**Background**

Utilities feed housing estates and small works from a 10 kV cable ring. They need a pad-mounted box substation that arrives complete, steps the supply down to 400 V and shares it among local feeders. It stands outdoors, unattended, where the public can walk up to it. We expect to build 300 a year. It sells in the middle of the market: cost matters, but safe operation comes first.

**Goals**

- Deliver 630 kVA continuously, 50 Hz, three-phase with neutral.
- Pass 200 A round the ring. The transformer must switch off under load without breaking the ring.
- Hold the no-load output within 2 % when the ring stands up to 5 % off 10 kV.
- Supply four feeders of up to 350 A each, with separate, sealable energy metering.
- Correct power factor automatically: at least 120 kvar at 400 V, in steps of at most 25 kvar.
- Lose no more than 8 kW at full load.
- Let the main low-voltage breaker be exchanged without undoing power joints.
- Put all normal operation on one long side.

**Constraints**

- At most 2.8 m long, 2.4 m deep and 2.0 m high, doors shut.
- At most 4.5 t, lifted complete.
- Ring cables rise from the pad and end in elbows for the EN 50180 type A cone.
- Feeder cables rise as single 240 mm² cores, up to 30 mm across.
- The pad retains 1,000 litres of spilt liquid.
- Air from −25 to 40 °C; enclosure IP43; temperature rises to IEC 60076.
- 12 kV insulation class, 75 kV impulse.
- Withstand the transformer's own low-voltage short circuit for 1 s.
- With the outer doors open, no finger may reach a live part.
- Open main doors must hold in a 15 m/s gust.
- No fluid top-up or drying agent to renew between five-yearly inspections.

# The design

## What 630 kVA asks for

Full load is 630,000/(√3 × 400) = 909 A on the low-voltage (LV) side and 36.4 A at 10 kV. I aim for 4.5 % impedance, so a bolted LV fault draws 909/0.045 = 20 kA. Full-load heat is about 7 kW.

## Getting the heat out

| Choice | Taken | Rejected, and why |
|---|---|---|
| Transformer | Oil-filled, radiators outdoors | Dry type inside the box: 7 kW at a 15 K air rise needs 0.39 m³/s. At a natural draught of 0.3 m/s that is 1.3 m² of free opening, behind IP43 mesh. |
| Layout | Tank behind the cabinet | In line: 1,320 + 2,400 = 3,720 mm, over the 2.8 m limit |
| Oil expansion | Sealed tank with an air cushion | Conservator with breather: its drying agent needs renewing |

Two rear radiators have eleven panels each, 520 × 1,120 mm. That is 25.6 m², or 273 W/m². Tank and radiators can reach 90 °C where a child may touch them, so safety for passers-by is missed. A mesh guard must keep hands off, inside the 2.8 × 2.4 m outline; the temperature rise is to be tested with it on.

The cabinet is 2,400 × 780 × 1,680 mm. A steel partition separates the high-voltage (HV) room on the left from the LV board. The tank sits toward the left, so its LV bushings lie straight behind the main breaker and the links stay short.

## Core and coils

Twenty LV turns give 11.55 V a turn. The stepped core has 34,300 mm² of section, which gives 1.58 T at a 0.96 stacking factor.

The HV winding has 866 turns at nominal, with five settings from 823 to 909. Half a step leaves at most 1.3 % error; three taps 5 % apart would leave 2.5 %. The taps are changed dead.

Copper loss at 75 °C:
- HV: 866 turns of 1.07 m in 8 mm² strip, 21 A: 3.2 kW.
- LV: 20 turns of 0.82 m in 360 mm² foil, 909 A: 2.4 kW.

Leads and stray fields bring this to an estimated 6.2 kW; the core adds 0.8 kW.

## The air cushion is tight

The tank holds 840 litres of oil and 300 litres of air, sealed at 35 °C. With all the oil at 90 °C, it swells by 840 × 0.00075 × 55 = 35 litres. The pressure becomes 1.013 × 363/308 × 300/265 = 1.35 bar absolute, or 0.34 bar over the atmosphere. The relief valve lifts at 0.35 bar.

Channels and ribs therefore brace the 5 and 6 mm walls. The worst stress in the front is estimated at 116 MPa at relief pressure.

## Switching off without breaking the ring

Six bushings are linked in pairs under oil, so ring current never passes through the switch. The pairs are 410, 280 and 150 mm apart from top to bottom, which lets every core rise plumb to its elbow. Three parking stands take one cable's elbows.

A hand-driven contact would part only as fast as the operator moves. I use an over-centre spring of about 5.7 N/mm. It stretches 13 mm at the stops and 42 mm at dead centre, giving 75 and 240 N. At the end of the throw, 75 N on a 35 mm arm still gives 2.6 N m, against an estimated 1.3 N m of blade friction. A sliding kicker pushes the rotor off its contacts at dead centre, so the handle cannot rest at off with the blades shut.

Backup fuses and bayonet fuses follow in series. The bayonet contacts lie about 105 and 153 mm below the oil level. Cold oil at −25 °C drops about 46 mm, so they stay covered.

## The LV board

A draw-out 1,250 A air breaker slides 50 mm off its contacts while its cradle stays bolted to the bars. Main bars of 60 × 10 mm carry 1.5 A/mm². At a 42 kA fault peak, bars at 100 mm centres push each other with 3.5 kN/m. Over the longest 485 mm span, the section weakened by two bolt holes sees under 35 MPa.

Laminated links with a bow join breaker and bushings, so the porcelain does not carry the mismatch between two weldments. The cabinet's 20 mm holes for M10 bolts allow 5 mm each way at the same joint.

Feeder breaker poles are at 45 mm, while the cable transits are at 65 mm. The outer tails therefore spread 20 mm each, and a laminate comb holds all twelve. Under the floor, cleats hold the phase and neutral cores. The neutrals' strut hangs 6 mm lower, to pass under their grommets.

A 25 kvar, 450 V capacitor gives 19.8 kvar at 400 V. Six give 118.5 kvar, just short, so there are seven.

Five inner doors form a dead front for instruments and handles. The metering, incomer and feeder doors each have a pin for a sealing wire, which ties them to pins on the frame.

## Doors that seal and stay open

Soft sponge seals are squeezed from 8 to 5 mm by ramped lock rods. The 8 mm rods may flex 2.3 mm and have 0.2 mm of play, which leaves only 0.5 mm of squeeze at the lock edge.

A 15 m/s gust puts about 165 Pa on an LV door of 1.23 m², or 81 N m at 0.4 m from the hinge. The stay passes 104 mm from the hinge, so it takes about 780 N, at an estimated 115 MPa. The HV door, of 0.93 m², catches 47 N m, and has no stay to take it.

## Materials and processes at 300 a year

This volume favours cut and folded sheet over press tools. Castings and forgings are kept for parts repeated in each unit.

| Pieces | Material | Process, and what it asks |
|---|---|---|
| Base | S235 channel | Saw, drill, weld |
| Cabinet, doors, roof | DC01, mostly 2 mm | Laser or punch, bend, weld, powder coat; corner reliefs |
| LV frame | Galvanised DX51D | Laser, bend, screw; holes on a 25 mm grid |
| Tank | S235 | Laser, bend, oil-tight weld |
| LV bushing plate | Stainless 304 | Laser; non-magnetic, so no steel closes round one phase |
| Bars | ETP copper | Cut, drill, bend; pressed nuts allow bolting from the front |
| Bushing flags, 4 | Brass CW617N | Forge with 3° draft, then mill |
| HV bushings, 6 | Epoxy on copper rod | Cast; grooves lock the rod |
| LV bushing bodies | Porcelain | Fire |
| Core | Grain-oriented steel | Shear, stack with lapped mitres |
| Windings | Copper foil and strip | Wind with pressboard oil ducts |
| Switch decks; sleeves | G10 laminate; PET | Rout; turn |
| Door seals | EPDM sponge | Cut, glue |

Radiators, breakers, fuses, meters, capacitors, current transformers, laminated links, gauges, hinges and locks are bought.

## Order of assembly

1. Weld and coat base and cabinet.
2. Stack the core, lower the coils, close the top yoke, braze the leads and dry.
3. Weld the tank; fit bushings, ring leads and tap changer.
4. Lower the active part; fit switch and fuses; close, fill and test.
5. Build the LV frame on the bench and lower it into the cabinet.
6. Slide the tank up, bolt it to base and cabinet, then bolt the links.
7. Hang the inner doors, then the outer doors and the roof.

## Check against the brief

| Target | Verdict |
|---|---|
| 630 kVA, IEC 60076 rises | To be tested; about 50 K top-oil rise estimated |
| 200 A ring, off under load | Ring links carry 1.0 A/mm²; breaking to be tested |
| Output within 2 % | Met: 1.3 % |
| Four feeders, 350 A | 400 A breakers; heating to be tested |
| Sealable metering | Met: one meter per feeder, behind a sealed door. That seal alone would leave the current transformers open behind the feeder door, and the meters' voltage leads behind the incomer door, so both doors have seals of their own. Cable work and breaker exchange need the utility to break one. The hatch in the HV room also leads to the bolts where those voltage leads start, so the HV door must carry the utility's own padlock |
| 120 kvar, steps ≤ 25 | Met: 138 kvar in steps of 19.8 |
| Losses ≤ 8 kW | To be tested; 7.0 kW estimated for the transformer alone. The LV board's loss is to be worked out; 1.0 kW is left for it |
| Breaker exchange | Met: draw-out |
| Operation on one side | Met: load switch, taps, bayonet fuses and LV controls all face the front doors |
| 2.8 × 2.4 × 2.0 m | Met: 2.51 × 2.12 × 1.75 m, over lifting lugs and roof but without the guard, which must stay inside the limits |
| 4.5 t, lifted complete | Estimated 3.35 to 3.7 t. Weigh it and proof-load the lugs |
| Cable interfaces | Type A cones: met. Cleats take 22 to 32 mm cores. The neutrals have them too, as a fault to neutral sends about the same current through them. Fit of 240 mm² lugs on the tails' 11 mm holes to be tested |
| Spill ≤ 1,000 litres | Met: 840 |
| −25 to 40 °C, IP43 | To be tested |
| 12 kV class, 75 kV impulse | To be tested |
| Short circuit, 1 s | To be tested |
| Finger safety | To be tested; 10 mm gap round the main breaker. The 20 × 30 mm lock-rod slots need probing too |
| 15 m/s gust | Missed for the HV door, which has no stay. The two LV doors are held at 95°; to be tested |
| No top-up for five years | Sealed by design; gasket life to be tested |
| Middle-market cost | Not costed; parts and labour must be priced at 300 a year |

Weak spots, to be mended before release:
- The relief valve has 0.01 bar in hand on the hottest day. A top-oil rise near the 60 K limit would lift it: at 100 °C the same sum gives 0.41 bar. The tank must be made about 200 mm taller, with more air over the oil, and the roof's rear eave cut back to clear it.
- Door sealing at the lock edge depends on soft sponge; a firmer grade could leave a gap. Under the same force 10 mm lock rods would flex only 0.9 mm; they must replace the 8 mm ones, with guides and cranks to suit.
- The ring has no switch of its own: elbows are moved with the cable dead. The load switch leaves them live, so each ring cable needs a voltage indicator. That need is missed.
- The tank must be vented before a bayonet fuse is drawn, and backup fuses are reached through the cover's handhole. Hot oil can spray whoever forgets. A plate above the bayonet fuses says to pull the relief valve's ring until the pressure gauge reads zero, but it stops nobody. Safe fuse changing is therefore missed: a bar must lock the bayonet carriers in until a vent cock is open.
- Some rear LV joints are reached through a hatch in the HV room, with the station dead. The hatch still needs a warning plate that says so.

Next, since the model that follows has none of these four, and release waits for them all:
1. The guard. To be worked out: how the base carries it, how slings reach the tank's lugs and hands the cover's handhole, and how freely air passes. There are 280 mm to spare behind the radiators.
2. The fuse interlock. To be worked out: a vent cock whose handle moves the bar, and a bar that clears the carriers' slanting way out.
3. The indicators. The utility must say whether its elbows have capacitive test points to carry them; if not, the bushings need electrodes cast in.
4. The HV door's stay, like the LV doors', with a hole in the sill to hook into. To be worked out: a catch that keeps it in its lugs while the station is lifted and carried, and lets go to a hand. The LV doors' stays only hang in theirs, and need the catch too.

design.py (build123d, millimetres) builds the pieces and their assembly, and ends with product, the parts list, where each made piece names the folder of its shop programs. Its other words: bodies: what moves as one, the first standing still; joins: how the copies of a body hold; joints: a tree, each at 0 in the pose drawn; stops: copies that meet at the end of a range; loops: pins that close a linkage; followers: pushed along until they touch; springs: their two ends; order: each copy with the way it comes from, and how far; show: about six seconds of the product at work; stands: false if it is held, hung or bolted down; mounted: what a wall, door or bench holds; yearly: how many are made in a year; spec: the ratings, loads, sizes and flows of such a product; tools: tool points with their payload; harnesses: wires and cables with their ends, holds and runs, cut to length; fills: oil, gas, sand, potting or vacuum in a vessel, not drawn. Part 1 of 11:

FILE: design.py
"""Pad-mounted box substation, 630 kVA, 10/0.4 kV, Dyn11: HV room and LV board in front, sealed oil transformer behind.

x runs from the cabinet's left end, y from its front face to the rear, z from the pad.
Panels and what is set in them are built with the panel's outer face on z = 0, looking along +z.
"""
import math
from collections import namedtuple
from contextlib import contextmanager

from build123d import *


def row(count, pitch, middle=0):
    return [middle + (k - (count - 1) / 2) * pitch for k in range(count)]


def grid(xs, ys):
    return [(x, y) for x in xs for y in ys]


def corners(w, h):
    return grid(row(2, w), row(2, h))


def polar(radius, degrees):
    return radius * math.cos(math.radians(degrees)), radius * math.sin(math.radians(degrees))


def mid(span):
    return (span[0] + span[1]) / 2


def size(span):
    return span[1] - span[0]


def about(centre, points):
    return [(centre[0] + x, centre[1] + y) for x, y in points]


# ==================== Sizes ====================

# Fasteners: thread -> pitch, across flats, head height, nut height, clearance hole
THREAD = {5: (0.8, 8, 3.5, 4.7, 5.5), 6: (1, 10, 4, 5.2, 6.6), 8: (1.25, 13, 5.3, 6.8, 9), 10: (1.5, 16, 6.4, 8.4, 11), 12: (1.75, 18, 7.5, 10.8, 13.5), 16: (2, 24, 10, 14.8, 17.5)}
CLEAR = {d: row[4] for d, row in THREAD.items()}
WASHER = {8: (8.4, 18, 2), 10: (10.5, 23, 2.5), 12: (13, 29, 3), 16: (17, 39, 4)}  # DIN 6796, pressed flat: bore, outside, thickness
CLINCH, CLINCH_SHANK = {8: (10.5, 12.7, 5.5), 10: (14, 17.4, 7.5), 12: (17, 20.6, 8.5)}, 1.9  # self-clinching nuts: hole, outside, height
INSERT = 8, 5.5, 11, 1  # flanged insert M6: hole, depth, the flange across and thick
BOLT_LENGTHS = (12, 16, 20, 25, 30, 35, 40, 45, 50)
PILOT = {4.2: 3.2, 6.3: 4.9}  # tapping screw -> hole
SQUEEZE = 1  # flat seals are so much thicker than the gap that they close
DRILL_POINT = 0.3  # of a drill's diameter
G_HALF, G_ONE, M30, M42 = (20.955, 1.814), (33.249, 2.309), (30, 2), (42, 1.5)  # ISO 228 pipe threads and fine threads: diameter, pitch

# Cabinet
WIDTH, DEPTH, HEIGHT, WALL = 2400, 780, 1680, 2
BASE_H, BASE_W, BASE_WALL, FLOOR_T = 80, 45, 6, 3
FLOOR = BASE_H + FLOOR_T
CROSS_X = (WALL, 660, 1750, WIDTH - WALL)  # webs of the base's cross members
ANCHOR_D, ANCHOR_LUG, ANCHOR_OUT = 18, (80, 85, 10), 55  # the lug: wide, long, thick; its hole's distance from the channel
ANCHORS = ((CROSS_X[0] + BASE_W + ANCHOR_OUT, 170), (CROSS_X[2] - ANCHOR_OUT, 255), (2280, DEPTH + ANCHOR_OUT))  # two lie under hand holes in the floor
SILL_TOP, HEADER_LOW, POST_W, REBATE_Y, HEADER_DEEP, REAR_FLANGE = 85, 1623, 55, 26, 130, 45
HEADER_BEND = 4  # the long channel is folded in a wider die
PARTITION_X = 700  # between the HV and LV rooms
POST_X = (WALL + POST_W / 2, PARTITION_X, WIDTH - WALL - POST_W / 2)
HV_BAY, LV_BAY = [(a + POST_W / 2, b - POST_W / 2) for a, b in zip(POST_X, POST_X[1:])]
OPEN_Z, REBATE_W, REBATE_LAP, REBATE_HIGH, REBATE_BACK = (118, 1590), 26, 24, 35, 100
SEAL_T, DOOR_SEAL_T, SEAL_SIDE, SEAL_LONG = 5, 8, 24, 30  # squeezed and free; widths
LOUVRE_L, LOUVRE_W, LOUVRE_H, LOUVRE_COUNT, LOUVRE_PITCH, LOUVRE_COLUMN, LOUVRE_Z = 100, 18, 8, 9, 30, 200, (360, 1395)
MESH_T, MESH_LAP = 0.2, 20  # insect mesh lies behind every louvre
REAR_SEAM = 1420
HATCH, HATCH_AT, HATCH_LAP = (270, 460), (605, 1160), 20  # in the partition, by y and z: the way to the bolts of links and droppers
HATCH_SCREWS = corners(180, HATCH[1] + HATCH_LAP)
RATING_PLATE, RATING_PLATE_AT = (110, 40, 1), (130, 1655)
HV_WINDOW, LV_WINDOW = ((110, 660), (135, 1405)), ((840, 1330), (1020, 1340))  # in the rear wall, x and z
CABLE_HOLE, CABLE_PITCH, TRANSIT_HOLE, TRANSIT_R, HV_CABLE_Y, NEUTRAL_CABLE_Y = 100, 65, (190, 56), 8, 700, 340  # single cores rise plumb to their terminals

# Roof
EAVE_X, EAVE_Y, EAVE_H, RIDGE_H, CEILING_T = 50, 65, 55, 70, 1.5
RAFTER_X, RAFTER_FOOT, LAGGING_W, LAGGING_T = row(5, 550), 32, 600, 40
BOLTED_RAFTER_X, ROOF_BOLT_Y, CEILING_SCREW_Y = RAFTER_X[::2], (115, DEPTH - 25), (-30, DEPTH + 30)

# Outer doors
DOOR_Z, DOOR_DEEP, DOOR_OPEN, DOOR_SWING, DOOR_MEET = (88, 1620), REBATE_Y - SEAL_T, (117, 117), 120, 6
HINGE_L, HINGE_D, HINGE_GAP, HINGE_OUT, HINGE_PITCH = 65, 13, 4, 7, 597
DOOR_H, LV_DOOR_W, HV_DOOR_W = size(DOOR_Z), (size(LV_BAY) - DOOR_MEET) / 2 - HINGE_GAP, size(HV_BAY) - 2 * HINGE_GAP
LINER_T, RIB_W, RIB_T, RIB_SIDE, LOCK_RIB_SIDE, RIB_END, MID_RIB_Z = 1, 50, 1.5, 66, 88, 58, 835
RIB_H = DOOR_DEEP - WALL - MESH_T - LINER_T
RIB_HOLE, RIB_HOLE_PITCH, STILE_HOLE_Z = 25, 146, (225, 350, 495, 648, 808, 975, 1153, 1317, 1470)
VENT_D, VENT_PITCH, VENT_COUNT = 7, (20, 15), (5, 18)
POCKET_W, POCKET_H, POCKET_DEEP, POCKET_NOTCH = 240, 260, 16, 104
STRIP_W, STRIP_L, STRIP_TAB, SEAL_EAR = 33, size(OPEN_Z) - 4, (42, 20), 12  # the meeting strip; its tab and its seal's ears reach behind the left leaf
LOCK_EDGE, LOCK_Z, LOCK_CUP, LOCK_STUD_Y, LOCK_CRANK = 62, 830, (48, 132, 42, 41), (-36, 120), 22  # cup: wide, high, deep, middle above the spindle
HANDLE_PIVOT, HANDLE_L, HANDLE_D, FLAP_PIVOT = -22, 72, 12, (105, 7)
ROD_D, ROD_BEND, ROD_HOOK_Y, ROD_Y, GUIDE_Z, GUIDE_SCREWS = 8, 12, 66, 44, (195, 1520), grid(row(2, 26), (-18,))
ROD_BITE, ROD_RAMP, ROD_POINT, ROD_SLOT, ROD_PLAY = 18, (15, 3), 1.5, (20, 30), 0.1  # in the rebates; the ramp's run and rise
ROD_HOOK_L, ROD_PIN, ROD_PIN_AT = 23, (2, 14), 3.5  # a cross pin near the hook's tip keeps it in the crank
STAY_FROM, STAY_L, STAY_Y, STAY_LEG, STAY_D, STAY_BEND, STAY_HOLE, STAY_LUG_T = 133, 230, 35, 35, 10, 15, 12, 4
STAY_HOLDS, STAY_HOLE_Y = 95, 42  # a stay holds its door so many degrees open: it rocks in its lug until the free hook sits in the sill up to its bend
STAY_PATH = [(0, 0, -STAY_LEG), (0, 0, 0), (STAY_L, 0, 0), (STAY_L, 0, -STAY_LEG)]
DOOR_STUD, JAMB_STUD, BRAID_L = (46, 170), (52, 200), {"HV": 170, "LV": 185}  # earth braids: from the door's edge or the cabinet's front, and height
METERING_STUD, METERING_BRAID_L = (26, 1080), 150

# The dead front: frame of box tube and five flush doors
PANEL_Y, PANEL_T, PANEL_DEEP, PANEL_GAP, TUBE_DEEP, TUBE_WALL, TUBE_R = 80, 1.5, 20, 2, 20, 1.5, 2
STILE_W, CROSS_W, MULLION_W = 28, 45, 35
PANEL_X = (LV_BAY[0] + REBATE_W + STILE_W, LV_BAY[1] - REBATE_W - STILE_W)
PANEL_Z = (OPEN_Z[0] + CROSS_W, OPEN_Z[1] - CROSS_W)
METER_MULLION_X, MULLION_X, FEEDER_TRANSOM_Z, CAPACITOR_TRANSOM_Z = 1298.5, 1805.5, 855.5, 974.5
HALF = MULLION_W / 2
PANELS = {  # opening in x and z, and the side of the hinges
    "incomer": ((PANEL_X[0], METER_MULLION_X - HALF), (FEEDER_TRANSOM_Z + HALF, PANEL_Z[1]), -1),
    "metering": ((METER_MULLION_X + HALF, MULLION_X - HALF), (FEEDER_TRANSOM_Z + HALF, PANEL_Z[1]), 1),
    "control": ((MULLION_X + HALF, PANEL_X[1]), (CAPACITOR_TRANSOM_Z + HALF, PANEL_Z[1]), 1),
    "feeder": ((PANEL_X[0], MULLION_X - HALF), (PANEL_Z[0], FEEDER_TRANSOM_Z - HALF), 1),
    "capacitor": ((MULLION_X + HALF, PANEL_X[1]), (PANEL_Z[0], CAPACITOR_TRANSOM_Z - HALF), 1)}
PANEL_HINGE_L, PANEL_HINGE_D, PANEL_HINGE_OUT, PANEL_HINGE_END, PANEL_SWING = 45, 9, 5, 110, 90
LATCH_EDGE, LATCH_REACH, LATCH_Z = 43, 60, {"incomer": 1214, "metering": 1214, "control": 1214, "feeder": 505, "capacitor": 565}
DOOR_STOP, DOOR_STOP_OVER = (60, 40, 3), 50  # tabs behind the frame, so far over each latch
INCOMER_X, METERING_X, CONTROL_X, FEEDER_X = [mid(PANELS[name][0]) for name in ("incomer", "metering", "control", "feeder")]

# What is set in the doors, by x and z in the product
METER, METER_CUT, DEVICE_HOLE = 72, 68, 22.5  # IEC 61554 cut-out; IEC 60947-5-1 hole
INCOMER_METERS, CONTROL_METERS, FEEDER_METERS = grid(row(4, 93, INCOMER_X), (1480,)), grid(row(4, 101, CONTROL_X), (1480,)), grid(row(12, 78.5, FEEDER_X), (766,))
INCOMER_SELECTOR, CONTROL_SELECTOR, SELECTOR_SCREWS = (INCOMER_METERS[0][0], 1364), (CONTROL_METERS[0][0], 1364), corners(48, 48)[::3]
INCOMER_SIGNALS = grid(row(4, 63.5, 1076), (1381,))  # closed lamp, open lamp, close button, trip button
STEP_LAMPS = grid(row(4, 65, CONTROL_X), (878,)) + grid(row(4, 65, CONTROL_X)[:3], (814,))
CONTROLLER, CONTROLLER_CUT, HYGROSTAT, HYGROSTAT_CUT = (CONTROL_X, 1343), (138, 92), (CONTROL_METERS[-1][0], 1364), 45
ISOLATOR, ISOLATOR_SCREWS = (2032, 1195), corners(65, 65)
ISOLATOR_SHAFT, ISOLATOR_SOCKET, ISOLATOR_HUB, SWITCH_DEEP, SWITCH_LEAD_HOLE = 12, 13.5, (24, 55), 175, 10  # the two squares; the hub: across, deep
ISOLATOR_KEY, KEY_SLOT, INTERLOCK = (5, 14, 7), 10, (41, 25, 21)  # the shaft's pin: across, reach, from the tip; the rose's collar: across, deep, bore
ESCUTCHEON, ESCUTCHEON_SIZE, ESCUTCHEON_CUT, ESCUTCHEON_SCREWS = (INCOMER_X, 1065), (337, 374), (290, 322), corners(314, 300)
WINDOW, WINDOW_SIZE, WINDOW_R, WINDOW_LAP, WINDOW_GASKET_T, PANE_T = (1564, 1221), (324, 522), 32, 14, 2, 3
BREAKER_X, BREAKER_Z, BREAKER_NOSE = row(4, 222.5, 1315), 512.5, (68, 86)
SEAL_PIN_D, SEAL_PIN_L, SEAL_PIN_CHAMFER, SEAL_HOLE, SEAL_HOLE_Z = 10, 12, 1, 2.5, 8
LEGEND, DOOR_SWITCH = (48, 15, 2), (2095, 1565)
SEAL_PINS = {"metering": (1330, 1320), "incomer": (1267, 1320), "feeder": (795.5, 620)}
SEAL_POSTS = (METER_MULLION_X, 1320), (PANEL_X[0] - STILE_W / 2, 620)  # pins on the frame, level with those on the doors

# LV frame
GUARD_X, GUARD_Y, GUARD_TOP, GUARD_T, GUARD_FOOT = (722, 1805, 2320), (150, 440), 1590, 1.5, 32
FEEDER_BAY, STEP_BAY = [(a + GUARD_T, b) for a, b in zip(GUARD_X, GUARD_X[1:])]
FRAME_FEET = grid([x + 20 for x in GUARD_X], (290, 335))
C_WEB, C_LEG, C_T, GRID, UPRIGHT_Z, UPRIGHT_SCREW_Z, LEG_HOLE = 40, 25, 2, 25, (87.5, 1587.5), (312.5, 937.5, 1487.5), 14
FEEDER_RAIL_Y, STEP_RAIL_Y, REAR_RAIL_Y = 200, 250, 392  # the faces on which gear is mounted
SHELF_RAIL_Z, POST_RAIL_Z, NEUTRAL_Z, EARTH_Z, TOP_RAIL_Z, CONTROL_RAIL_Z = 875, 475, 250, 150, 1550, 1425
SHELF_Y, (SHELF_TOP, STEP_SHELF_TOP) = (130, 425), [z + C_WEB / 2 + C_T for z in (SHELF_RAIL_Z, EARTH_Z)]
SHELF_SCREW_X, STEP_SHELF_SCREW_X = (790, 1270, 1738), row(2, 390, mid(STEP_BAY))
SHELF_NOTCH = 60, 12  # in the rear flange, for the neutral's insulator
SCREEN_Z, SCREEN_SCREW_Z, SCREEN_T, SCREEN_APRON_Z = (685, 845), (712.5, 812.5), 2, 560
FRAME_STAY, FRAME_STAY_T, FRAME_STAY_SCREW_X = (260, 125, 50), 3, row(2, 200, 1150)  # ties the frame's top to the dead front: wide, deep, flange

# Bars
BUS, FEEDER_BAR, STEP_BAR, NEUTRAL_BAR, EARTH_BAR = (60, 10), (30, 8), (30, 6), (60, 6), (40, 5)
BUS_X, BUS_Z, INSULATOR_H, LAP = (800, 2215), (800, 700, 600), 50, 30
BUS_REAR = REAR_RAIL_Y - C_T - INSULATOR_H
BUS_FRONT = BUS_REAR - BUS[1]
PHASES, BUS_POST_X = ("L1", "L2", "L3"), (830, 1315, 1736, 2185)
POLE_PITCH, LINE_Z, LOAD_Z, PALM_T, PALM_HOLES = 110, 1180, 1060, 12, (20, 60)  # DIN 43673 bar end 60
POLE_X, DROP_Y = row(3, POLE_PITCH, INCOMER_X), 535
NEUTRAL_X = POLE_X[2] + POLE_PITCH
FLEX_BOW_Y, FLEX_BOW, FLEX_BEND = 575, 24, 8  # the bow in the links from the bushings: its place, height and inner radius
STANDOFF, STANDOFF_Z, NEUTRAL_TOP, NEUTRAL_LINK_BEND = (32, 60), (POST_RAIL_Z, SHELF_RAIL_Z), 1020, 50  # the neutral's insulators, across and high, stand in the backs of two rails
NEUTRAL_DROP_Y = REAR_RAIL_Y + C_T + STANDOFF[1] + NEUTRAL_BAR[1] / 2
LOW_BAR_X, LOW_BAR_FIX_X, LINK_X = (800, 1740), (830, 1330, 1710), 900

# Breakers and meters
ACB_FACE, ACB_FACE_Z, ACB_FACE_Y, ACB_RACK_Z, ACB_TRAVEL, ACB_LEVER, ACB_LOCK = (256, 228), 1097, 65, 935, 50, (64, -100, -12), (100, 86)
CRADLE, CRADLE_Y, CRADLE_PALM_Y, CRADLE_BOLTS = (340, 375), (140, 420), 505, grid(row(2, 374, INCOMER_X), (260, 350))
BREAKER_SIZE, BREAKER_POLE, BREAKER_FIX, BREAKER_PAD, BREAKER_PAD_Z, TOGGLE_PIVOT = (140, 255, 110), 45, (45, 175), 113.5, 37, 100
RISER_Y = FEEDER_RAIL_Y - BREAKER_PAD_Z - FEEDER_BAR[1] / 2
TAIL_L, TAIL_HOLES, FEEDER_CT_Z = 210, (15, 45), (345, 305, 345)  # DIN 43673 bar end 30
TAIL_TOP, TAIL_CRANK_Z, TAIL_BEND = BREAKER_Z - BREAKER_PAD + 13, (335, 290), 60  # the outer tails spread to the cables' pitch
TAIL_COMB_Y, TAIL_COMB_Z, TAIL_COMB_T, TAIL_SLOT = (135, 230), 275, 16, (36, 9)  # a laminate board holds all twelve tails just over their lugs
TAIL_TONGUE, TAIL_COMB_BOLT_X, TAIL_COMB_TAP = 25, row(2, size(FEEDER_BAY) - C_WEB), ((6, 21), (5, 26))  # thread and tap drill, each with its depth
LV_CABLE_Y = RISER_Y - FEEDER_BAR[1] / 2 - 14  # the axis of a 240 mm2 lug, DIN 46235, on a tail's front
STRUT, STRUT_MOUTH, STRUT_X, CABLE_CLEAT, CABLE_CLEAT_OUT = (41.3, 21, 2.5), (22.2, 7), (870, CROSS_X[2]), (195, 30, 60), 34  # under the floor; the cores' axes stand so far out
NEUTRAL_CLEAT, STRUT_PACKER = (76, 50), (60, 20, 6)  # the cleat: long, its screws apart; packers hang the neutrals' strut clear of their grommets
BARRIER_DEEP, SHROUD_T = 68, 2
NEUTRAL_CABLE_X = [x - CABLE_PITCH / 2 for x in BREAKER_X]
ENERGY_METERS, ENERGY_SIZE, ENERGY_SCREWS = grid(row(2, 206, METERING_X), (1050, 1378)), (140, 244, 70), [(0, 130), (-60, -108), (60, -108)]
TEST_BLOCKS, TEST_BLOCK, TEST_CUT = grid((METERING_X,), (975, 1305, 1120, 1450)), (44, 136, 45), (36, 124, 25)  # one for each meter, in the meters' order; before and behind the plate
METER_PLATE_X, METER_PLATE_FIX_X, DUCT, DUCT_L, DUCT_SCREWS = (1300, 1760), (1340, 1745), (METERING_X - 10, 1212), 420, grid(row(2, 300), (0,))

# Capacitor bank
SWITCH_Z, SWITCH_POLE, SWITCH_LUG, SWITCH_LUG_Y, SWITCH_SCREWS, STEP_CT_Z = 1200, 65, 102, 306, corners(240, 100), 945
STEP_RISER_X = row(3, SWITCH_POLE, ISOLATOR[0])
STEPS_COUNT, BLOCK_RAIL_Z, FUSE_RAIL_Z, CONTACTOR_RAIL_Z, TERMINAL_RAIL_Z, DIN_L, LONG_DIN_L, CONTROL_RAIL_X = 7, 1025, 800, 625, 1475, 430, 480, 1045
DIN_SCREWS, LONG_DIN_SCREWS = [grid(row(2, length - 14), (0,)) for length in (DIN_L, LONG_DIN_L)]
BANK_SCREEN_Z, COIL_WIRE_Z, LAMP_WIRE_Z, WIRE_NOTCH = (545, 978), 720, 945, (32, 30)
CAPACITORS = sorted(grid(row(4, 104, mid(STEP_BAY)), (195,)) + grid(row(3, 104, mid(STEP_BAY)), (330,)))
HEATER_AT, HEATER_SCREWS = (322, 290), grid((0,), row(2, 116))  # on the bay partition, by y and z

# Ways of the wiring
TIE_SLOT, TIE_SLOTS, TIE_RAIL_Z = (4, 10), grid(row(2, 16), (0,)), 1300
GUARD_TIE_Y, GUARD_TIE_Z, HINGE_TIE_Y, HINGE_TIE_Z = 288, (250, 560, 860, 1100, 1280), 185, (850, 1420, 1500)
PARTITION_TIE_Y, PARTITION_TIE_Z = 268, (330, 560, 720, 860, 1210, 1350)
LACING_D, LACING_OUT, LACING_IN, LACING_DROP, LACING_BEND = 6, 30, 24, 85, 9  # rods behind the inner doors: off the skin, from the hinge, the upright leg
LACING_FOOT, LACING_PALM, LACING_TAPER = 40, (11.8, 2.4, 20), 7.2  # the palm: wide, thick, long
LACING_Z, LACING_L = {"incomer": 1425, "control": 1425, "feeder": 711, "capacitor": 846}, {"incomer": 410, "control": 400, "feeder": 930}
METER_ENTRY_Z, METER_ENTRY, DUCT_EXIT_X, DUCT_EXIT = 928, 28, 1725, 25
BOND_X, BOND_TIE_X, BOND_BOSS, BOND_HOLE = 1090, 850, (1330, 560), (735, 182)  # bolt in the earth bar; tie on its rail; boss on the floor; y and z in the partition
EARTH_BOLT_X, ARRESTER_BOLT_X = (*LOW_BAR_FIX_X, BOND_X, LINK_X), 1335

# Tank
TANK_X, TANK_Y, TANK_Z, TANK_FRONT_T, TANK_T = (60, 1380), (840, 1480), (BASE_H + 8, 1618), 6, 5
SKID_X, SKID_BOLT_IN, SKID_BOLT_Y = (55, 350, 1090, 1385), 26, row(2, 480)
RIM_W, RIM_T, RIM_BOLT_EDGE, RIM_BOLT_COUNT, GASKET_T, COVER_T = 50, 12, 17, (12, 7), 4, 6
RIM = size(TANK_X) + 2 * (RIM_W - TANK_T), size(TANK_Y) + 2 * (RIM_W - TANK_T)
HANDHOLE, HANDHOLE_AT, HANDHOLE_RIM, FILLER_AT = (440, 280), (0, 60), 40, (480, -150)  # from the cover's middle
STOP_IN, STOP_BEND, GASKET_IN = 2.5, 12, 6  # a square wire round each gasket limits its squeeze
GAUGE_BOSS, EARTH_BOSS, FILLER_NECK, DRAIN_PIPE = (35, 20), (25, 30), (60, 25), (33.7, 80)  # outside, long
BOSS_EDGE, EARTH_BOSS_TAP, DRAIN_BORE, DRAIN_THREAD = 1, 18, 25.7, 20
GAUGE_RING, DRAIN_RING, DRAIN_SOCKET = (21.2, 26, 1.5), (25.5, 33, 2), (21, 37)  # sealing rings: bore, outside, thick; floor and mouth of the cock's sockets
LOCATING_PIN = [(6, 19), (10, 11), (10, 0)]
RADIATOR_X, RADIATOR_Z, RADIATOR_PIPE, RADIATOR_STUB = row(2, 620, mid(TANK_X)), (180, 1180), (81, 88.9), 100  # the headers: heights, bore and outside, length to the first panel
FIN, FIN_T, FIN_PITCH, FIN_COUNT, FIN_DUCTS, FIN_SEAM = (520, 1120, 11), 1, 45, 11, 13, 8  # a panel: wide, high, thick; its sheets are welded together between the ducts
THROAT_X, THROAT_Z, THROAT_LEG, THROAT_T, THROAT_BOLT_IN = (65, 1375), (92, 1450), 40, 5, 24
THROAT_HOLE, THROAT_WASHER = 20, (34, 3)  # the cabinet's holes let each bolt float 5 every way, under a wide washer
THROAT_DEEP = TANK_Y[0] - DEPTH - SEAL_T
THROAT_BOLT_X, THROAT_BOLT_Z = row(4, 360, mid(THROAT_X)), row(3, 420, mid(THROAT_Z))
THROAT_BOLTS = grid(THROAT_BOLT_X, row(2, size(THROAT_Z) - 2 * THROAT_BOLT_IN, mid(THROAT_Z))) + grid(row(2, size(THROAT_X) - 2 * THROAT_BOLT_IN, mid(THROAT_X)), THROAT_BOLT_Z)
TANK_LUG_Y, TANK_LUG_Z, TANK_LUG_T, OIL_LEVEL, OIL_LITRES, RELIEF_BAR = row(2, 560, mid(TANK_Y)), 1490, 12, 1270, 840, 0.35  # 300 litres of air lie over the oil, shut in at 35 C
TANK_LUG_SNIPE = 10  # the lug's corner clears the weld under the rim
STIFFENER, STIFFENER_END, BELT_Z = (100, 50, 6), 15, (530, 1030, 1360)  # channels, welded toes down, brace the walls against the relief valve's pressure
DIVIDER, DIVIDER_X, WALL_RIB_T, WALL_RIB_Z = (160, 50, 8), 750, 12, (562, 994)  # a folded channel and flat bars on edge brace the front
WALL_RIB_X = (THROAT_X[0] + THROAT_T, DIVIDER_X - DIVIDER[0] / 2), (DIVIDER_X + DIVIDER[0] / 2, THROAT_X[1] - THROAT_T)
COVER_RIB, COVER_RIB_END, COVER_RIB_X, COVER_EYE = (640, 95, 10), 25, row(2, 750), (30, 52)  # the eye: across, above the cover

# Fittings in the tank's front, by x and z
HV_MIDDLE = mid(HV_WINDOW[0])
RING_SPANS = ((410, 760), (280, 620), (150, 480))  # each phase's two bushings: apart, height
HV_BUSHINGS = [(x, z) for apart, z in RING_SPANS for x in row(2, apart, HV_MIDDLE)]
WELL_HOLE, WELL_STUDS, HV_STUD_SEAT = 65, [polar(111 / 2, a) for a in (90, 210, 330)], 78  # IEEE 386 bushing well seat
CONE_FOOT, CONE_TIP, HV_ROD_D, HV_STUD_L, HV_SOCKET, HV_KEYS, KEY_GROOVE = 62, 110, 16, 20, (10, 38), (-60, 62), (14, 3)  # key grooves lock the rod in its resin
PARKING = [(HV_MIDDLE, RING_SPANS[1][1]), *grid(row(2, 140, HV_MIDDLE), (RING_SPANS[0][1],))]  # for one ring cable's three elbows, clear of every rising core
PARKING_T, RING_LINK, RING_BOW, RING_GASKET_T, HV_CLAMP_T = 3, (40, 5), 16, 3, 4
ELBOW_PIN, CONTACT_L, SOLDER_PLAY = 7.9, 36, 0.1
BAIL_X, BAIL_TAB, BAIL_HOLE = 56, (18, 32), (6, 23)  # the tabs for an elbow's bail: wide, high; their hole: across, up
LV_BUSHINGS, LV_HOLE, LV_PLATE = grid([*POLE_X, NEUTRAL_X], (LINE_Z,)), 56, (470, 140)  # EN 50386, 1 kV 1250 A
STEM, STEM_THREAD, STEM_EDGE, STEM_WASHER, STEM_NUT_T, PORCELAIN_ENDS = (-100, 135), 62, 1.5, (30.5, 60, 6, 0.5), 15, (45, 70)
STEM_STACK = RING_GASKET_T + STEM_WASHER[2] + STEM_NUT_T
STEM_LINK, STEM_LINK_FORK, STEM_LINK_RISE, STEM_LINK_LAP = (80, 6), 30, 48, (1010, 1070)  # under and over the stem's axis; from y to y on its lead
FLAG_SEAT, FLAG_BLOCK, FLAG_L, FLAG_PINCH, FLAG_SOCKET = 97, (38, 44, 56), 137, (26, 20), (40, 47)  # block: to the slit's mouth, thick, long; socket: tapped, drilled
FLAG_DRAFT, FLAG_STOCK, FLAG_SAW, FLAG_SAW_AT = 3, 1, (100, 2), (56, 4)
FLAG_END_Y = TANK_Y[0] - FLAG_SEAT - FLAG_L
BAYONETS, BAYONET_HOLE, BAYONET_TILT, DRIP_Z = grid(row(3, 100, 495), (OIL_LEVEL,)), 57, 90 - 53, 1195
LOAD_SWITCH, TAP_CHANGER, GLAND_HOLE = (220, 1110), (500, 915), 30.5
LEVEL_GAUGE, LEVEL_BOLTS, THERMOMETER, PRESSURE_GAUGE, RELIEF_VALVE, DRAIN = (150, OIL_LEVEL + 10), grid((0,), row(2, 127)), (270, 1235), (225, 1370), (310, 1385), (HV_MIDDLE, 170)
HV_EARTH = grid(row(2, 440, HV_MIDDLE), (320,))
VENTING_PLATE_AT = BAYONETS[1][0], 1375

# Core and coils. 11.55 V a turn at 1.58 T; the HV winding is tapped for 823, 844, 866, 888 and 909 turns
CORE_SHEET, LV_TURNS, LV_FOIL, HV_TURNS, HV_STRIP = 0.27, 20, (400, 0.9), 909, (4, 2)
CORE_AT, LEG_PITCH, YOKE_PITCH = (mid(TANK_X), 1240, 550), 390, 670
CORE_STEPS = ((210, 64), (190, 110), (160, 150), (120, 184), (70, 208))  # width of the sheets, thickness of the stack so far
CORE_BOOK, CORE_LAP = 11, 10
COIL_H, HV_H, FORMER_R, LV_R, BARRIER_R, HV_R = 420, 380, 113, (116, 144), 152, (155, 187)  # edge strips fill the LV coil out beyond its foil; the barrier stands 20 past the HV turns
LV_DUCT, HV_DUCT, DUCT_ARC, DUCT_STRIP, DUCT_PAPER = (125, 130), (166, 171), 270, 6, 0.5  # oil ducts inside the windings, left out on the side of the leads
END_RING_T, END_RING_R, END_RING_PLAY, END_RING_SLOT, END_RING_GAP = 32, 110, 0.5, (122, 175, 16), 62  # the oil slots: from and to a radius, wide
RING_Z = HV_H / 2 + END_RING_T
CLAMP, CLAMP_T, CLAMP_Z, CLAMP_LINER, CLAMP_HOLE_IN, CLAMP_BOLT_X = (1100, 180, 60), 6, 350, 3, 33, 525
CLAMP_Y = CORE_STEPS[-1][1] / 2 + CLAMP_LINER
COIL_BEAM, BEAM_ARCH, BEAM_HOLE = (1040, 50, CLAMP_Z - CLAMP[1] / 2 - RING_Z), (140, 28), 25
FOOT, FOOT_LINER, CORE_LUG_T, FOOT_PINS = (80, 350, 20), 2, 10, [(-LEG_PITCH, -90), (LEG_PITCH, 90)]
LEAD, LEAD_Y, STAR_LEAD_Y, LEAD_BEND_Z, RUN_Z, STAR_Z = (50, 8), 183, 209, (793, 777), (1130, 1060), 860  # the phase leads bend out over the star leads
BRACE_X, BRACE_FOOT, BRACE_T, BRACE_NOTCH, BRACE_BOLT_X, BRACE_RAIL = (260, 1300), 822, 12, 20, row(3, 370, 820), (780, 40, 12)  # a board on the rear clamp braces the LV leads
STAR_CLEAT_X, STAR_BOLT_OUT, LEAD_PLAY = (280, 1200), 45, 0.5
BACKUP_L, BACKUP_PITCH, BACKUP_Z, BOARD_T, BOARD_BOLT_Z = 310, 75, 105, 10, 28  # heights above the upper clamps
STAY_SEAT_SIZE, STAY_BOLT_Y, CORE_STAY_T = (50, 200, 16), row(2, 140), 15
STAY_SEAT_X = (size(TANK_X) - STAY_SEAT_SIZE[0]) / 2 - TANK_T
LEAD_BOARD_Y, LEAD_BOARD_Z, LEAD_BOARD_T, LEAD_RAIL_Y, LEAD_RAIL_W = (890, 1045), 803, 12, row(3, 50, 950), 20  # a ladder before the coils carries the HV leads
LEAD_SEAT, LEAD_SEAT_BOLTS, CLEAT_Y, CLEAT_HOLE, LEAD_BOARD_BAY = (50, 150, 12), grid((0,), row(2, 100)), 1025, 7, (225, 1250)
WINDING_END_X, WINDING_END_Z, FEED_CLEATS, FUSE_LEAD_Z, SWITCH_CLEATS = 80, 180, [(HV_BUSHINGS[0][0], 926), (140, 980), (140, CLEAT_Y)], 220, grid(row(3, 50), (100,))
LATH_W, LATH_Z, DELTA_Z, ROUTED_R, MORTISE_R, GLUE_PLAY = 30, (300, 480, 1000), 665, 3.5, 4.5, 0.1  # a lattice on the front clamps carries the delta, and goes down behind the ladder
LATH_BOSSES, TAP_LATH_OUT, TAP_LATH_Z = ((370, 950), (950, 950), (720, 240)), 30, (690, 780)
COMB_L, COMB_SPINE, COMB_FINGER, COMB_TENON, COMB_Z, COMB_TIE = 130, 35, 20, 30, FUSE_LEAD_Z - 5, 100  # three fingers carry the leads to the tall fuse board

# Load switch and tap changer, from the tank's outer face
PLATE_T, DECK_PITCH, BASE_FACE, HANDLE_SEAT, HANDLE_T, HANDLE_SQUARE, LEVER_T = 6, 50, -21, 24.5, 8, 11, 5
GLAND_BORE, GLAND_FLAT, SEAL_GROOVE, SPIGOT = 16, 13, (12, 3.4), 4  # the groove takes an O-ring 12 x 2.5
SWITCH_PLATE, SWITCH_PILLARS, DECK_W, DECK_HOLE, SHAFT, JOURNAL = 150, corners(120, 120), 200, 124, 16, 26
ARM_R, ARM_AT, ARM_SWING, CRANK_R, CRANK_AT, CRANK_SWING, SPRING_Z, DOWEL_D = 55, 30, 120, 45, -60, -60, -45, 8
BLADE_R, BLADE_T, TAB_R, TAB_T, TAB_BOLT_R = 58, 1, (42, 100), 4, (72, 90)
LEAF_SET, LEAF_BEND, BLADE_FREE, WIPER_FREE = 2, 10, 1.5, 2  # blades and wipers are cranked toward their contacts, and bent so many degrees further than they sit
THRUST_WASHER, SPINDLE_FLOAT = (16.2, 26, 0.5), 0.2  # the washer under the tap handle takes the wipers' push
KICKER_W, KICKER_HORN, KICKER_PLAY = 176, (16, 22, 51), 0.2  # a horn: wide, from and to a height
POST_TAIL, POST_TIGHT, POST_GROOVE, POST_HEAD, CRANK_POST_HEAD = 30, 0.04, (5.5, 3), 10, 23  # lengths on either side of the spring
SHAFT_CORNER, SQUARE, SQUARE_PILOT, SQUARE_AT, SLEEVE_D = 1, SHAFT + 0.1, SHAFT + 0.5, 45, 32
PILLAR_D, PILLAR_L, PILLAR_THREAD, PILLAR_STUD, PILLAR_HOLE = 16, DECK_PITCH - PLATE_T, 8, 14, 8.5
PILLAR_SOCKET, PILLAR_RELIEF, PILLAR_VENT = (11, 18), (6.2, 2), (3, 15)  # socket: tapped, drilled; relief: across, wide; vent: across, from the tapped end
TAP_PLATE, TAP_PILLARS, TAP_R, TAP_STEP, TAP_LOCK_R = 130, [(-52, -52), (52, -52), (0, 52)], 40, 36, 42
TAP_STUD_D, TAP_STUD_TIGHT, TAP_STUD_L, TAP_HEAD, TAP_EYE = 6, 0.06, 15, (14, 4), (3.5, 11)  # the eye: across, above the head
TAP_HANDLE_W = 22
TAP_STOP = (TAP_HANDLE_W + DOWEL_D + 0.2) / 2 / math.cos(math.radians(2 * TAP_STEP)), 0  # meets the handle's point at one end tap, its tail at the other
TAP_ANGLES = row(6, TAP_STEP, 270)
TAP_STUDS = [polar(TAP_R, a) for a in TAP_ANGLES]


# ==================== Features ====================

UP, DOWN, LEFT, RIGHT, FRONT, REAR = (0, 0, 1), (0, 0, -1), (-1, 0, 0), (1, 0, 0), (0, -1, 0), (0, 1, 0)
CUT = Mode.SUBTRACT
GREEN, ZINC, BLACK, WHITE, GREY = "#41696a paint", "zinc steel", "black plastic", "white plastic", "#55585e plastic"
SHEET, STEEL, GALVANISED, STAINLESS, COPPER = "steel DC01", "mild steel S235", "galvanised steel DX51D", "stainless steel 304", "copper ETP"
NITRILE, PRESSBOARD, LAMINATE = "rubber NBR", "#b98a4e card", "#c9c27a plastic"
PIECES = {}


def made(name, material, finish, **words):
    """Lists the piece that the function below builds as made in the shop."""
    def note(function):
        PIECES[name] = {"folder": function.__name__.removeprefix("make_"), "material": material, "finish": finish, **words}
        return function
    return note


def bought(name, sold_as, material, finish, grams, **words):
    """Lists the piece that the function below builds as bought."""
    PIECES[name] = {"bought": sold_as, "material": material, "finish": finish, "grams": grams, **words}
    return lambda function: function


def thread(male, d, start, end, pitch=None):
    return {"male": male, "d": d, "pitch": pitch or THREAD[d][0], "from": list(start), "to": list(end)}


def tapped(d, points, z0, z1, pitch=None):
    return [thread(False, d, (x, y, z0), (x, y, z1), pitch) for x, y in points]


def block(x0, x1, y0, y1, z0, z1, mode=Mode.ADD):
    with Locations(((x0 + x1) / 2, (y0 + y1) / 2, (z0 + z1) / 2)):
        Box(abs(x1 - x0), abs(y1 - y0), abs(z1 - z0), mode=mode)


def pad(w, h, z0, z1, at=((0, 0),), r=0, mode=Mode.ADD, plane=Plane.XY):
    """Rectangles about the points, from z0 to z1 along the plane's normal."""
    with BuildSketch(plane.offset(z0)) as outline:
        with Locations(*at):
            RectangleRounded(w, h, r) if r else Rectangle(w, h)
    extrude(outline.sketch, amount=z1 - z0, dir=plane.z_dir, mode=mode)


def disc(d, z0, z1, at=((0, 0),), mode=Mode.ADD, plane=Plane.XY):
    with Locations(*[plane.location * Pos(x, y, (z0 + z1) / 2) for x, y in at]):
        Cylinder(d / 2, abs(z1 - z0), mode=mode)


def drill(d, z0, z1, at=((0, 0),), plane=Plane.XY):
    disc(d, z0, z1, at, CUT, plane)


def hexagon(flats, z0, z1, at=((0, 0),), mode=Mode.ADD):
    with BuildSketch(Plane.XY.offset(z0)) as outline:
        with Locations(*at):
            RegularPolygon(flats / 2, 6, major_radius=False)
    extrude(outline.sketch, amount=z1 - z0, mode=mode)


def figure(points, plane=Plane.XY):
    """A closed outline; a third number on a point rounds that corner."""
    with BuildSketch(plane) as outline:
        Polygon(*[p[:2] for p in points], align=None)
        for p in points:
            if len(p) > 2:
                fillet(outline.vertices().sort_by_distance((*p[:2], 0))[0], p[2])
    return outline.sketch


def prism(points, z0, z1, plane=Plane.XY, mode=Mode.ADD):
    extrude(figure(points, plane.offset(z0)), amount=z1 - z0, dir=plane.z_dir, mode=mode)


def turned(points, mode=Mode.ADD):
    """A profile of (radius, z) turned about z."""
    revolve(figure(points, Plane.XZ), Axis.Z, mode=mode)


def folded(path, t, r=None):
    """The section of sheet t thick along a middle line, with bends of inside radius r."""
    r, path = r or t, [Vector(*p) for p in path]
    ways = [(b - a).normalized() for a, b in zip(path, path[1:])]
    sides = {1: [], -1: []}
    for k, p in enumerate(path):
        a, b = ways[max(k - 1, 0)], ways[min(k, len(ways) - 1)]
        across = Vector(-a.Y - b.Y, a.X + b.X) * (t / 2 / (1 + a.dot(b)))
        for side, points in sides.items():
            q = p + across * side
            points.append((q.X, q.Y, r if a.cross(b).Z * side > 0 else r + t) if 0 < k < len(ways) else (q.X, q.Y))
    return sides[-1] + sides[1][::-1]


def tray(w, h, t, left=0, right=0, bottom=0, top=0):
    """A sheet w x h, outer face on z = 0, with flanges folded to -z; corners are closed, with a square relief."""
    bend, gap = 2 * t, t + 0.3
    block(-w / 2 + bend * bool(left), w / 2 - bend * bool(right), -h / 2 + bend * bool(bottom), h / 2 - bend * bool(top), -t, 0)
    for deep, turn, reach, long, before, after in ((top, 0, h, w, left, right), (left, 90, w, h, bottom, top), (bottom, 180, h, w, right, left), (right, 270, w, h, top, bottom)):
        if deep:
            plane, edge = Plane.YZ.rotated((0, 0, turn)), reach / 2
            prism(folded([(edge - 3 * t, -t / 2), (edge - t / 2, -t / 2), (edge - t / 2, -deep)], t), -long / 2 + bend * bool(before), long / 2 - bend * bool(after), plane)
            if before or after:
                pad(t, deep - bend - t, -long / 2 + gap * bool(before), long / 2 - gap * bool(after), [(edge - t / 2, -(deep + bend + t) / 2)], plane=plane)


def flat(w, h, t, holes=(), r=0, window=None):
    """A plate from z = 0 to t; holes are (diameter, points)."""
    with BuildPart() as plate:
        pad(w, h, 0, t, r=r)
        for d, points in holes:
            drill(d, 0, t, points)
        if window:
            pad(*window, 0, t, r=r, mode=CUT)
    return plate.part


def ring(bore, outside, high, edge=0):
    """edge is a chamfer round the top."""
    with BuildPart() as tube:
        disc(outside, 0, high)
        if edge:
            chamfer(tube.edges().sort_by(Axis.Z)[-1], edge)
        drill(bore, 0, high)
    return tube.part


def shaft(profile):
    """A solid of revolution from its outside profile."""
    turned([(0, profile[0][1]), *profile, (0, profile[-1][1])])


def blind_hole(d, mouth, bottom):
    turned([(0, mouth), (d / 2, mouth), (d / 2, bottom), (0, bottom + math.copysign(DRILL_POINT * d, bottom - mouth))], CUT)


# ==================== Pieces ====================

# ---- Standard parts

def make_bolt(d, length):
    with BuildPart() as bolt:
        hexagon(THREAD[d][1], 0, THREAD[d][2])
        disc(d, -length, 0)
    return bolt.part


def make_nut(d):
    with BuildPart() as nut:
        hexagon(THREAD[d][1], 0, THREAD[d][3])
        drill(d, 0, THREAD[d][3])
    return nut.part


def make_washer_bolt(d, length, washer=None):
    outside, t = washer or WASHER[d][1:]
    with BuildPart() as bolt:
        disc(outside, 0, t)
        hexagon(THREAD[d][1], t, t + THREAD[d][2])
        disc(d, t - length, 0)
    return bolt.part


def make_washer_nut(d):
    bore, outside, t = WASHER[d]
    with BuildPart() as nut:
        disc(outside, 0, t)
        hexagon(THREAD[d][1], t, t + THREAD[d][3])
        drill(d, t, t + THREAD[d][3])
        drill(bore, 0, t)
    return nut.part


def pressed_nut(d, hole, deep, outside, high):
    with BuildPart() as nut:
        disc(outside, 0, high)
        disc(hole, -deep, 0)
        drill(d, -deep, high)
    return nut.part


def make_clinch_nut(d):
    hole, outside, high = CLINCH[d]
    return pressed_nut(d, hole, CLINCH_SHANK, outside, high)  # the sheet flows into a knurled undercut of its shank


@bought("Flanged insert", "knurled press-in insert M6 with flange, for an 8 mm hole", "brass", "brass", 1.6, threads=tapped(6, [(0, 0)], -INSERT[1], INSERT[3]))
def make_flanged_insert():
    return pressed_nut(6, *INSERT)


def make_tapping_screw(d, length):
    with BuildPart() as screw:
        turned([(0, -length), (0.1 * d, -length), (d / 2, 0.8 * d - length), (d / 2, 0), (0.95 * d, 0), (0.95 * d, 0.48 * d), (0.63 * d, 0.83 * d), (0, 0.83 * d)])
        pad(d, 0.2 * d, 0.4 * d, d, mode=CUT)
        pad(0.2 * d, d, 0.4 * d, d, mode=CUT)
    return screw.part


def make_cap_screw(d, length):
    with BuildPart() as screw:
        disc(1.7 * d, 0, d)
        disc(d, -length, 0)
        hexagon(0.8 * d, d / 2, d, mode=CUT)
    return screw.part


def weld_stud(d, length, collar, collar_t):
    with BuildPart() as stud:
        disc(collar, 0, collar_t)
        disc(d, 0, length)
    return stud.part


def make_tie_rod(d, length):
    with BuildPart() as rod:
        disc(d, -length, 0)
    return rod.part


# ---- Base and cabinet

def rolled_channel(length, high, wide, wall):
    """Along x, its back on y = 0."""
    block(-length / 2, length / 2, 0, wide, 0, high)
    block(-length / 2, length / 2, wall, wide, wall, high - wall, CUT)


def base_channel(length, lower=(), upper=(), web=()):
    """With holes in its flanges and web."""
    with BuildPart() as channel:
        rolled_channel(length, BASE_H, BASE_W, BASE_WALL)
        for xs, z in ((lower, 0), (upper, BASE_H - BASE_WALL)):
            if xs:
                drill(ANCHOR_D, z, z + BASE_WALL, grid(xs, (SKID_BOLT_IN,)))
        if web:
            drill(25, -BASE_WALL, 0, grid(web, (BASE_H / 2,)), Plane.XZ)  # for shackles
    return channel.part


@made("Base beam", STEEL, GREEN)
def make_base_beam():
    return base_channel(WIDTH - 2 * WALL)


@made("Base cross member", STEEL, GREEN)
def make_base_cross_member():
    return base_channel(DEPTH - WALL - 2 * BASE_W)


@made("Tank skid", STEEL, GREEN)
def make_tank_skid():
    return base_channel(TANK_Y[1] - DEPTH, upper=SKID_BOLT_Y)


@made("Base tail beam", STEEL, GREEN)
def make_base_tail_beam():
    return base_channel(SKID_X[-1] - SKID_X[0], lower=row(2, 1200), web=row(2, 1060))


@made("Anchor lug", STEEL, GREEN)
def make_anchor_lug():
    wide, long, t = ANCHOR_LUG
    with BuildPart() as lug:
        prism([(-wide / 2, -ANCHOR_OUT), (wide / 2, -ANCHOR_OUT), (wide / 2, long - ANCHOR_OUT, 15), (-wide / 2, long - ANCHOR_OUT, 15)], 0, t)
        drill(ANCHOR_D, 0, t)
    return lug.part


HV_TRANSITS, LV_TRANSITS = grid(row(2, RING_SPANS[1][0], HV_MIDDLE), (HV_CABLE_Y,)), grid(BREAKER_X, (LV_CABLE_Y,))
HV_GROMMETS, LV_GROMMETS = ANCHORS[:1], [ANCHORS[1], *grid(NEUTRAL_CABLE_X, (NEUTRAL_CABLE_Y,))]


def floor_plate(x0, x1, transits, holes):
    origin = -mid((x0, x1)), -mid((5, DEPTH))
    with BuildPart() as plate:
        pad(x1 - x0, DEPTH - 5, 0, FLOOR_T)
        pad(*TRANSIT_HOLE, 0, FLOOR_T, about(origin, transits), TRANSIT_R, CUT)
        for d, points in holes:
            drill(d, 0, FLOOR_T, about(origin, points))
    return plate.part


@made("HV floor", STEEL, GREEN)
def make_hv_floor():
    return floor_plate(WALL, PARTITION_X, HV_TRANSITS, [(CABLE_HOLE, HV_GROMMETS)])


@made("LV floor", STEEL, GREEN)
def make_lv_floor():
    return floor_plate(PARTITION_X, WIDTH - WALL, LV_TRANSITS, [(CABLE_HOLE, LV_GROMMETS), (CLEAR[8], FRAME_FEET)])


@bought("Cable grommet", "blind membrane grommet for a 100 mm hole, 3 mm panel", "rubber EPDM", "black rubber", 45)
def make_cable_grommet():
    r = CABLE_HOLE / 2
    with BuildPart() as grommet:
        turned([(0, FLOOR_T + 1), (r - 4, FLOOR_T + 1), (r - 4, -4), (r - 1, -4), (r + 1.5, 0), (r, 0), (r, FLOOR_T), (r + 6, FLOOR_T), (r + 5, FLOOR_T + 3), (0, FLOOR_T + 3)])
    return grommet.part


@bought("Cable transit", "snap-in cable entry plate, 3 ways at 65, seals and grips cores 18 to 40, for a 190 x 56 hole, 3 mm panel", "rubber EPDM", "black rubber", 150)
def make_cable_transit():
    (w, h), ways = TRANSIT_HOLE, grid(row(3, CABLE_PITCH), (0,))
    with BuildPart() as transit:
        pad(w + 10, h + 10, FLOOR_T, FLOOR_T + 4, r=TRANSIT_R + 5)
        pad(w, h, -3, FLOOR_T, r=TRANSIT_R)
        prism([(-h / 2, -3), (h / 2, -3), (h / 2 + 1.5, 0), (-h / 2 - 1.5, 0)], *row(2, w - 2 * TRANSIT_R), Plane.YZ)
        disc(50, FLOOR_T, FLOOR_T + 12, ways)
        drill(42, -3, FLOOR_T + 10, ways)  # each membrane is pierced for its core
    return transit.part


@bought("Cleat strut", "strut channel 41 x 21 x 2.5, plain steel, 880 long", STEEL, GREEN, 1730)
def make_cleat_strut():
    """Its lips lie on z = 0."""
    (wide, deep, t), (mouth, lip), long = STRUT, STRUT_MOUTH, size(STRUT_X)
    with BuildPart() as strut:
        pad(long, wide, -deep, 0)
        pad(long, wide - 2 * t, t - deep, -t, mode=CUT)
        pad(long, mouth + 2 * t, -lip, 0)
        pad(long, mouth, -lip, 0, mode=CUT)
    return strut.part

@made("Strut packer", STEEL, GREEN)
def make_strut_packer():
    return flat(*STRUT_PACKER)


def screw_cleat(long, ways, apart):
    """Its two screws draw the cap onto the cores, and the foot against the strut's lips."""
    (_, high, deep), (mouth, lip) = CABLE_CLEAT, STRUT_MOUTH
    with BuildPart() as cleat:
        pad(long, high, 0, deep, r=4)
        pad(long, high, CABLE_CLEAT_OUT - 3, CABLE_CLEAT_OUT + 3, mode=CUT)
        drill(28, -high, high, grid(row(ways, CABLE_PITCH), (CABLE_CLEAT_OUT,)), Plane.XZ)
        disc(10, 0, deep, grid(row(2, apart), (0,)))
        hexagon(THREAD[10][1], deep, deep + THREAD[10][2], grid(row(2, apart), (0,)))
        pad(apart + 20, mouth - 0.4, -lip, 0)
        pad(apart + 20, 34.5, -lip - 8, -lip)
    return cleat.part


@bought("Cable cleat", "screw clamp cleat for 41 strut, 3 ways at 65, cores 22 to 32", "PA6-GF30 V0", BLACK, 520)
def make_cable_cleat():
    return screw_cleat(CABLE_CLEAT[0], 3, CABLE_PITCH)


@bought("Neutral cleat", "screw clamp cleat for 41 strut, 1 way, cores 22 to 32", "PA6-GF30 V0", BLACK, 220)
def make_neutral_cleat():
    return screw_cleat(NEUTRAL_CLEAT[0], 1, NEUTRAL_CLEAT[1])


def louvres(points, t):
    """Pressed hoods on the face z = 0, open toward -y."""
    def hood(z, mode):
        with Locations(*[Pos(x, y - LOUVRE_W / 2, z) * Rot(90, 0, 0) for x, y in points]):
            Wedge(LOUVRE_L, LOUVRE_H, LOUVRE_W, LOUVRE_H, LOUVRE_W, LOUVRE_L - LOUVRE_H, LOUVRE_W, align=(Align.CENTER, Align.MIN, Align.MAX), mode=mode)
    hood(0, Mode.ADD)
    hood(-t, CUT)


def vent_mesh(columns):
    return flat((columns - 1) * LOUVRE_COLUMN + LOUVRE_L + 2 * MESH_LAP, (LOUVRE_COUNT - 1) * LOUVRE_PITCH + LOUVRE_W + 2 * MESH_LAP, MESH_T)


INSECT_MESH = "woven stainless insect mesh, 0.5 opening, 0.1 wire"


@bought("Vent mesh", INSECT_MESH + ", 540 x 298", STAINLESS, "#24282a paint", 34)
def make_vent_mesh():
    return vent_mesh(3)


@bought("Narrow vent mesh", INSECT_MESH + ", 340 x 298", STAINLESS, "#24282a paint", 21)
def make_narrow_vent_mesh():
    return vent_mesh(2)


@made("End wall", SHEET, GREEN)
def make_end_wall():
    with BuildPart() as wall:
        tray(DEPTH, HEIGHT, WALL, top=30)
        pad(2 * (HEADER_DEEP + 1), 6 * WALL, -30, 0, grid(row(2, DEPTH), (HEIGHT / 2,)), mode=CUT)
        louvres(grid(row(3, LOUVRE_COLUMN), [v - HEIGHT / 2 for z in LOUVRE_Z for v in row(LOUVRE_COUNT, LOUVRE_PITCH, z)]), WALL)
    return wall.part


ROOF_BOLT_X = [WIDTH / 2 + x for x in BOLTED_RAFTER_X]


def rear_wall(span, windows=(), holes=(), **flanges):
    """Seen from behind, so that its own x runs against the product's."""
    high, z = HEIGHT - FLOOR, mid((FLOOR, HEIGHT))
    with BuildPart() as wall:
        tray(size(span), high, WALL, top=REAR_FLANGE, **flanges)
        drill(CLEAR[10], -high / 2, WALL - high / 2, [(mid(span) - x, ROOF_BOLT_Y[1] - DEPTH) for x in ROOF_BOLT_X if span[0] < x < span[1]], Plane.XZ)
        for xs, zs in windows:
            pad(size(xs), size(zs), -WALL, 0, [(mid(span) - mid(xs), mid(zs) - z)], 10, CUT)
        if holes:
            drill(THROAT_HOLE, -WALL, 0, [(mid(span) - x, v - z) for x, v in holes])
    return wall.part


@made("Rear wall at tank", SHEET, GREEN)
def make_rear_wall_at_tank():
    return rear_wall((WALL, REAR_SEAM), (HV_WINDOW, LV_WINDOW), THROAT_BOLTS, left=30)


@made("Rear wall", SHEET, GREEN)
def make_rear_wall():
    return rear_wall((REAR_SEAM, WIDTH - WALL), right=30)


@made("Room partition", SHEET, GREEN)
def make_room_partition():
    origin = -mid((REBATE_Y + WALL, DEPTH - 2 * WALL)), -mid((FLOOR, HEIGHT - WALL))
    with BuildPart() as partition:
        tray(DEPTH - REBATE_Y - 3 * WALL, HEIGHT - WALL - FLOOR, WALL, top=20, bottom=20)
        pad(2 * (REBATE_BACK - REBATE_Y), 6 * WALL, -20, 0, [((REBATE_Y + 3 * WALL - DEPTH) / 2, (FLOOR + WALL - HEIGHT) / 2)], mode=CUT)
        drill(METER_ENTRY, -WALL, 0, about(origin, [BOND_HOLE]))
        pad(*HATCH, -WALL, 0, about(origin, [HATCH_AT]), 10, CUT)
        drill(PILOT[6.3], -WALL, 0, about(origin, about(HATCH_AT, HATCH_SCREWS)))
    return partition.part
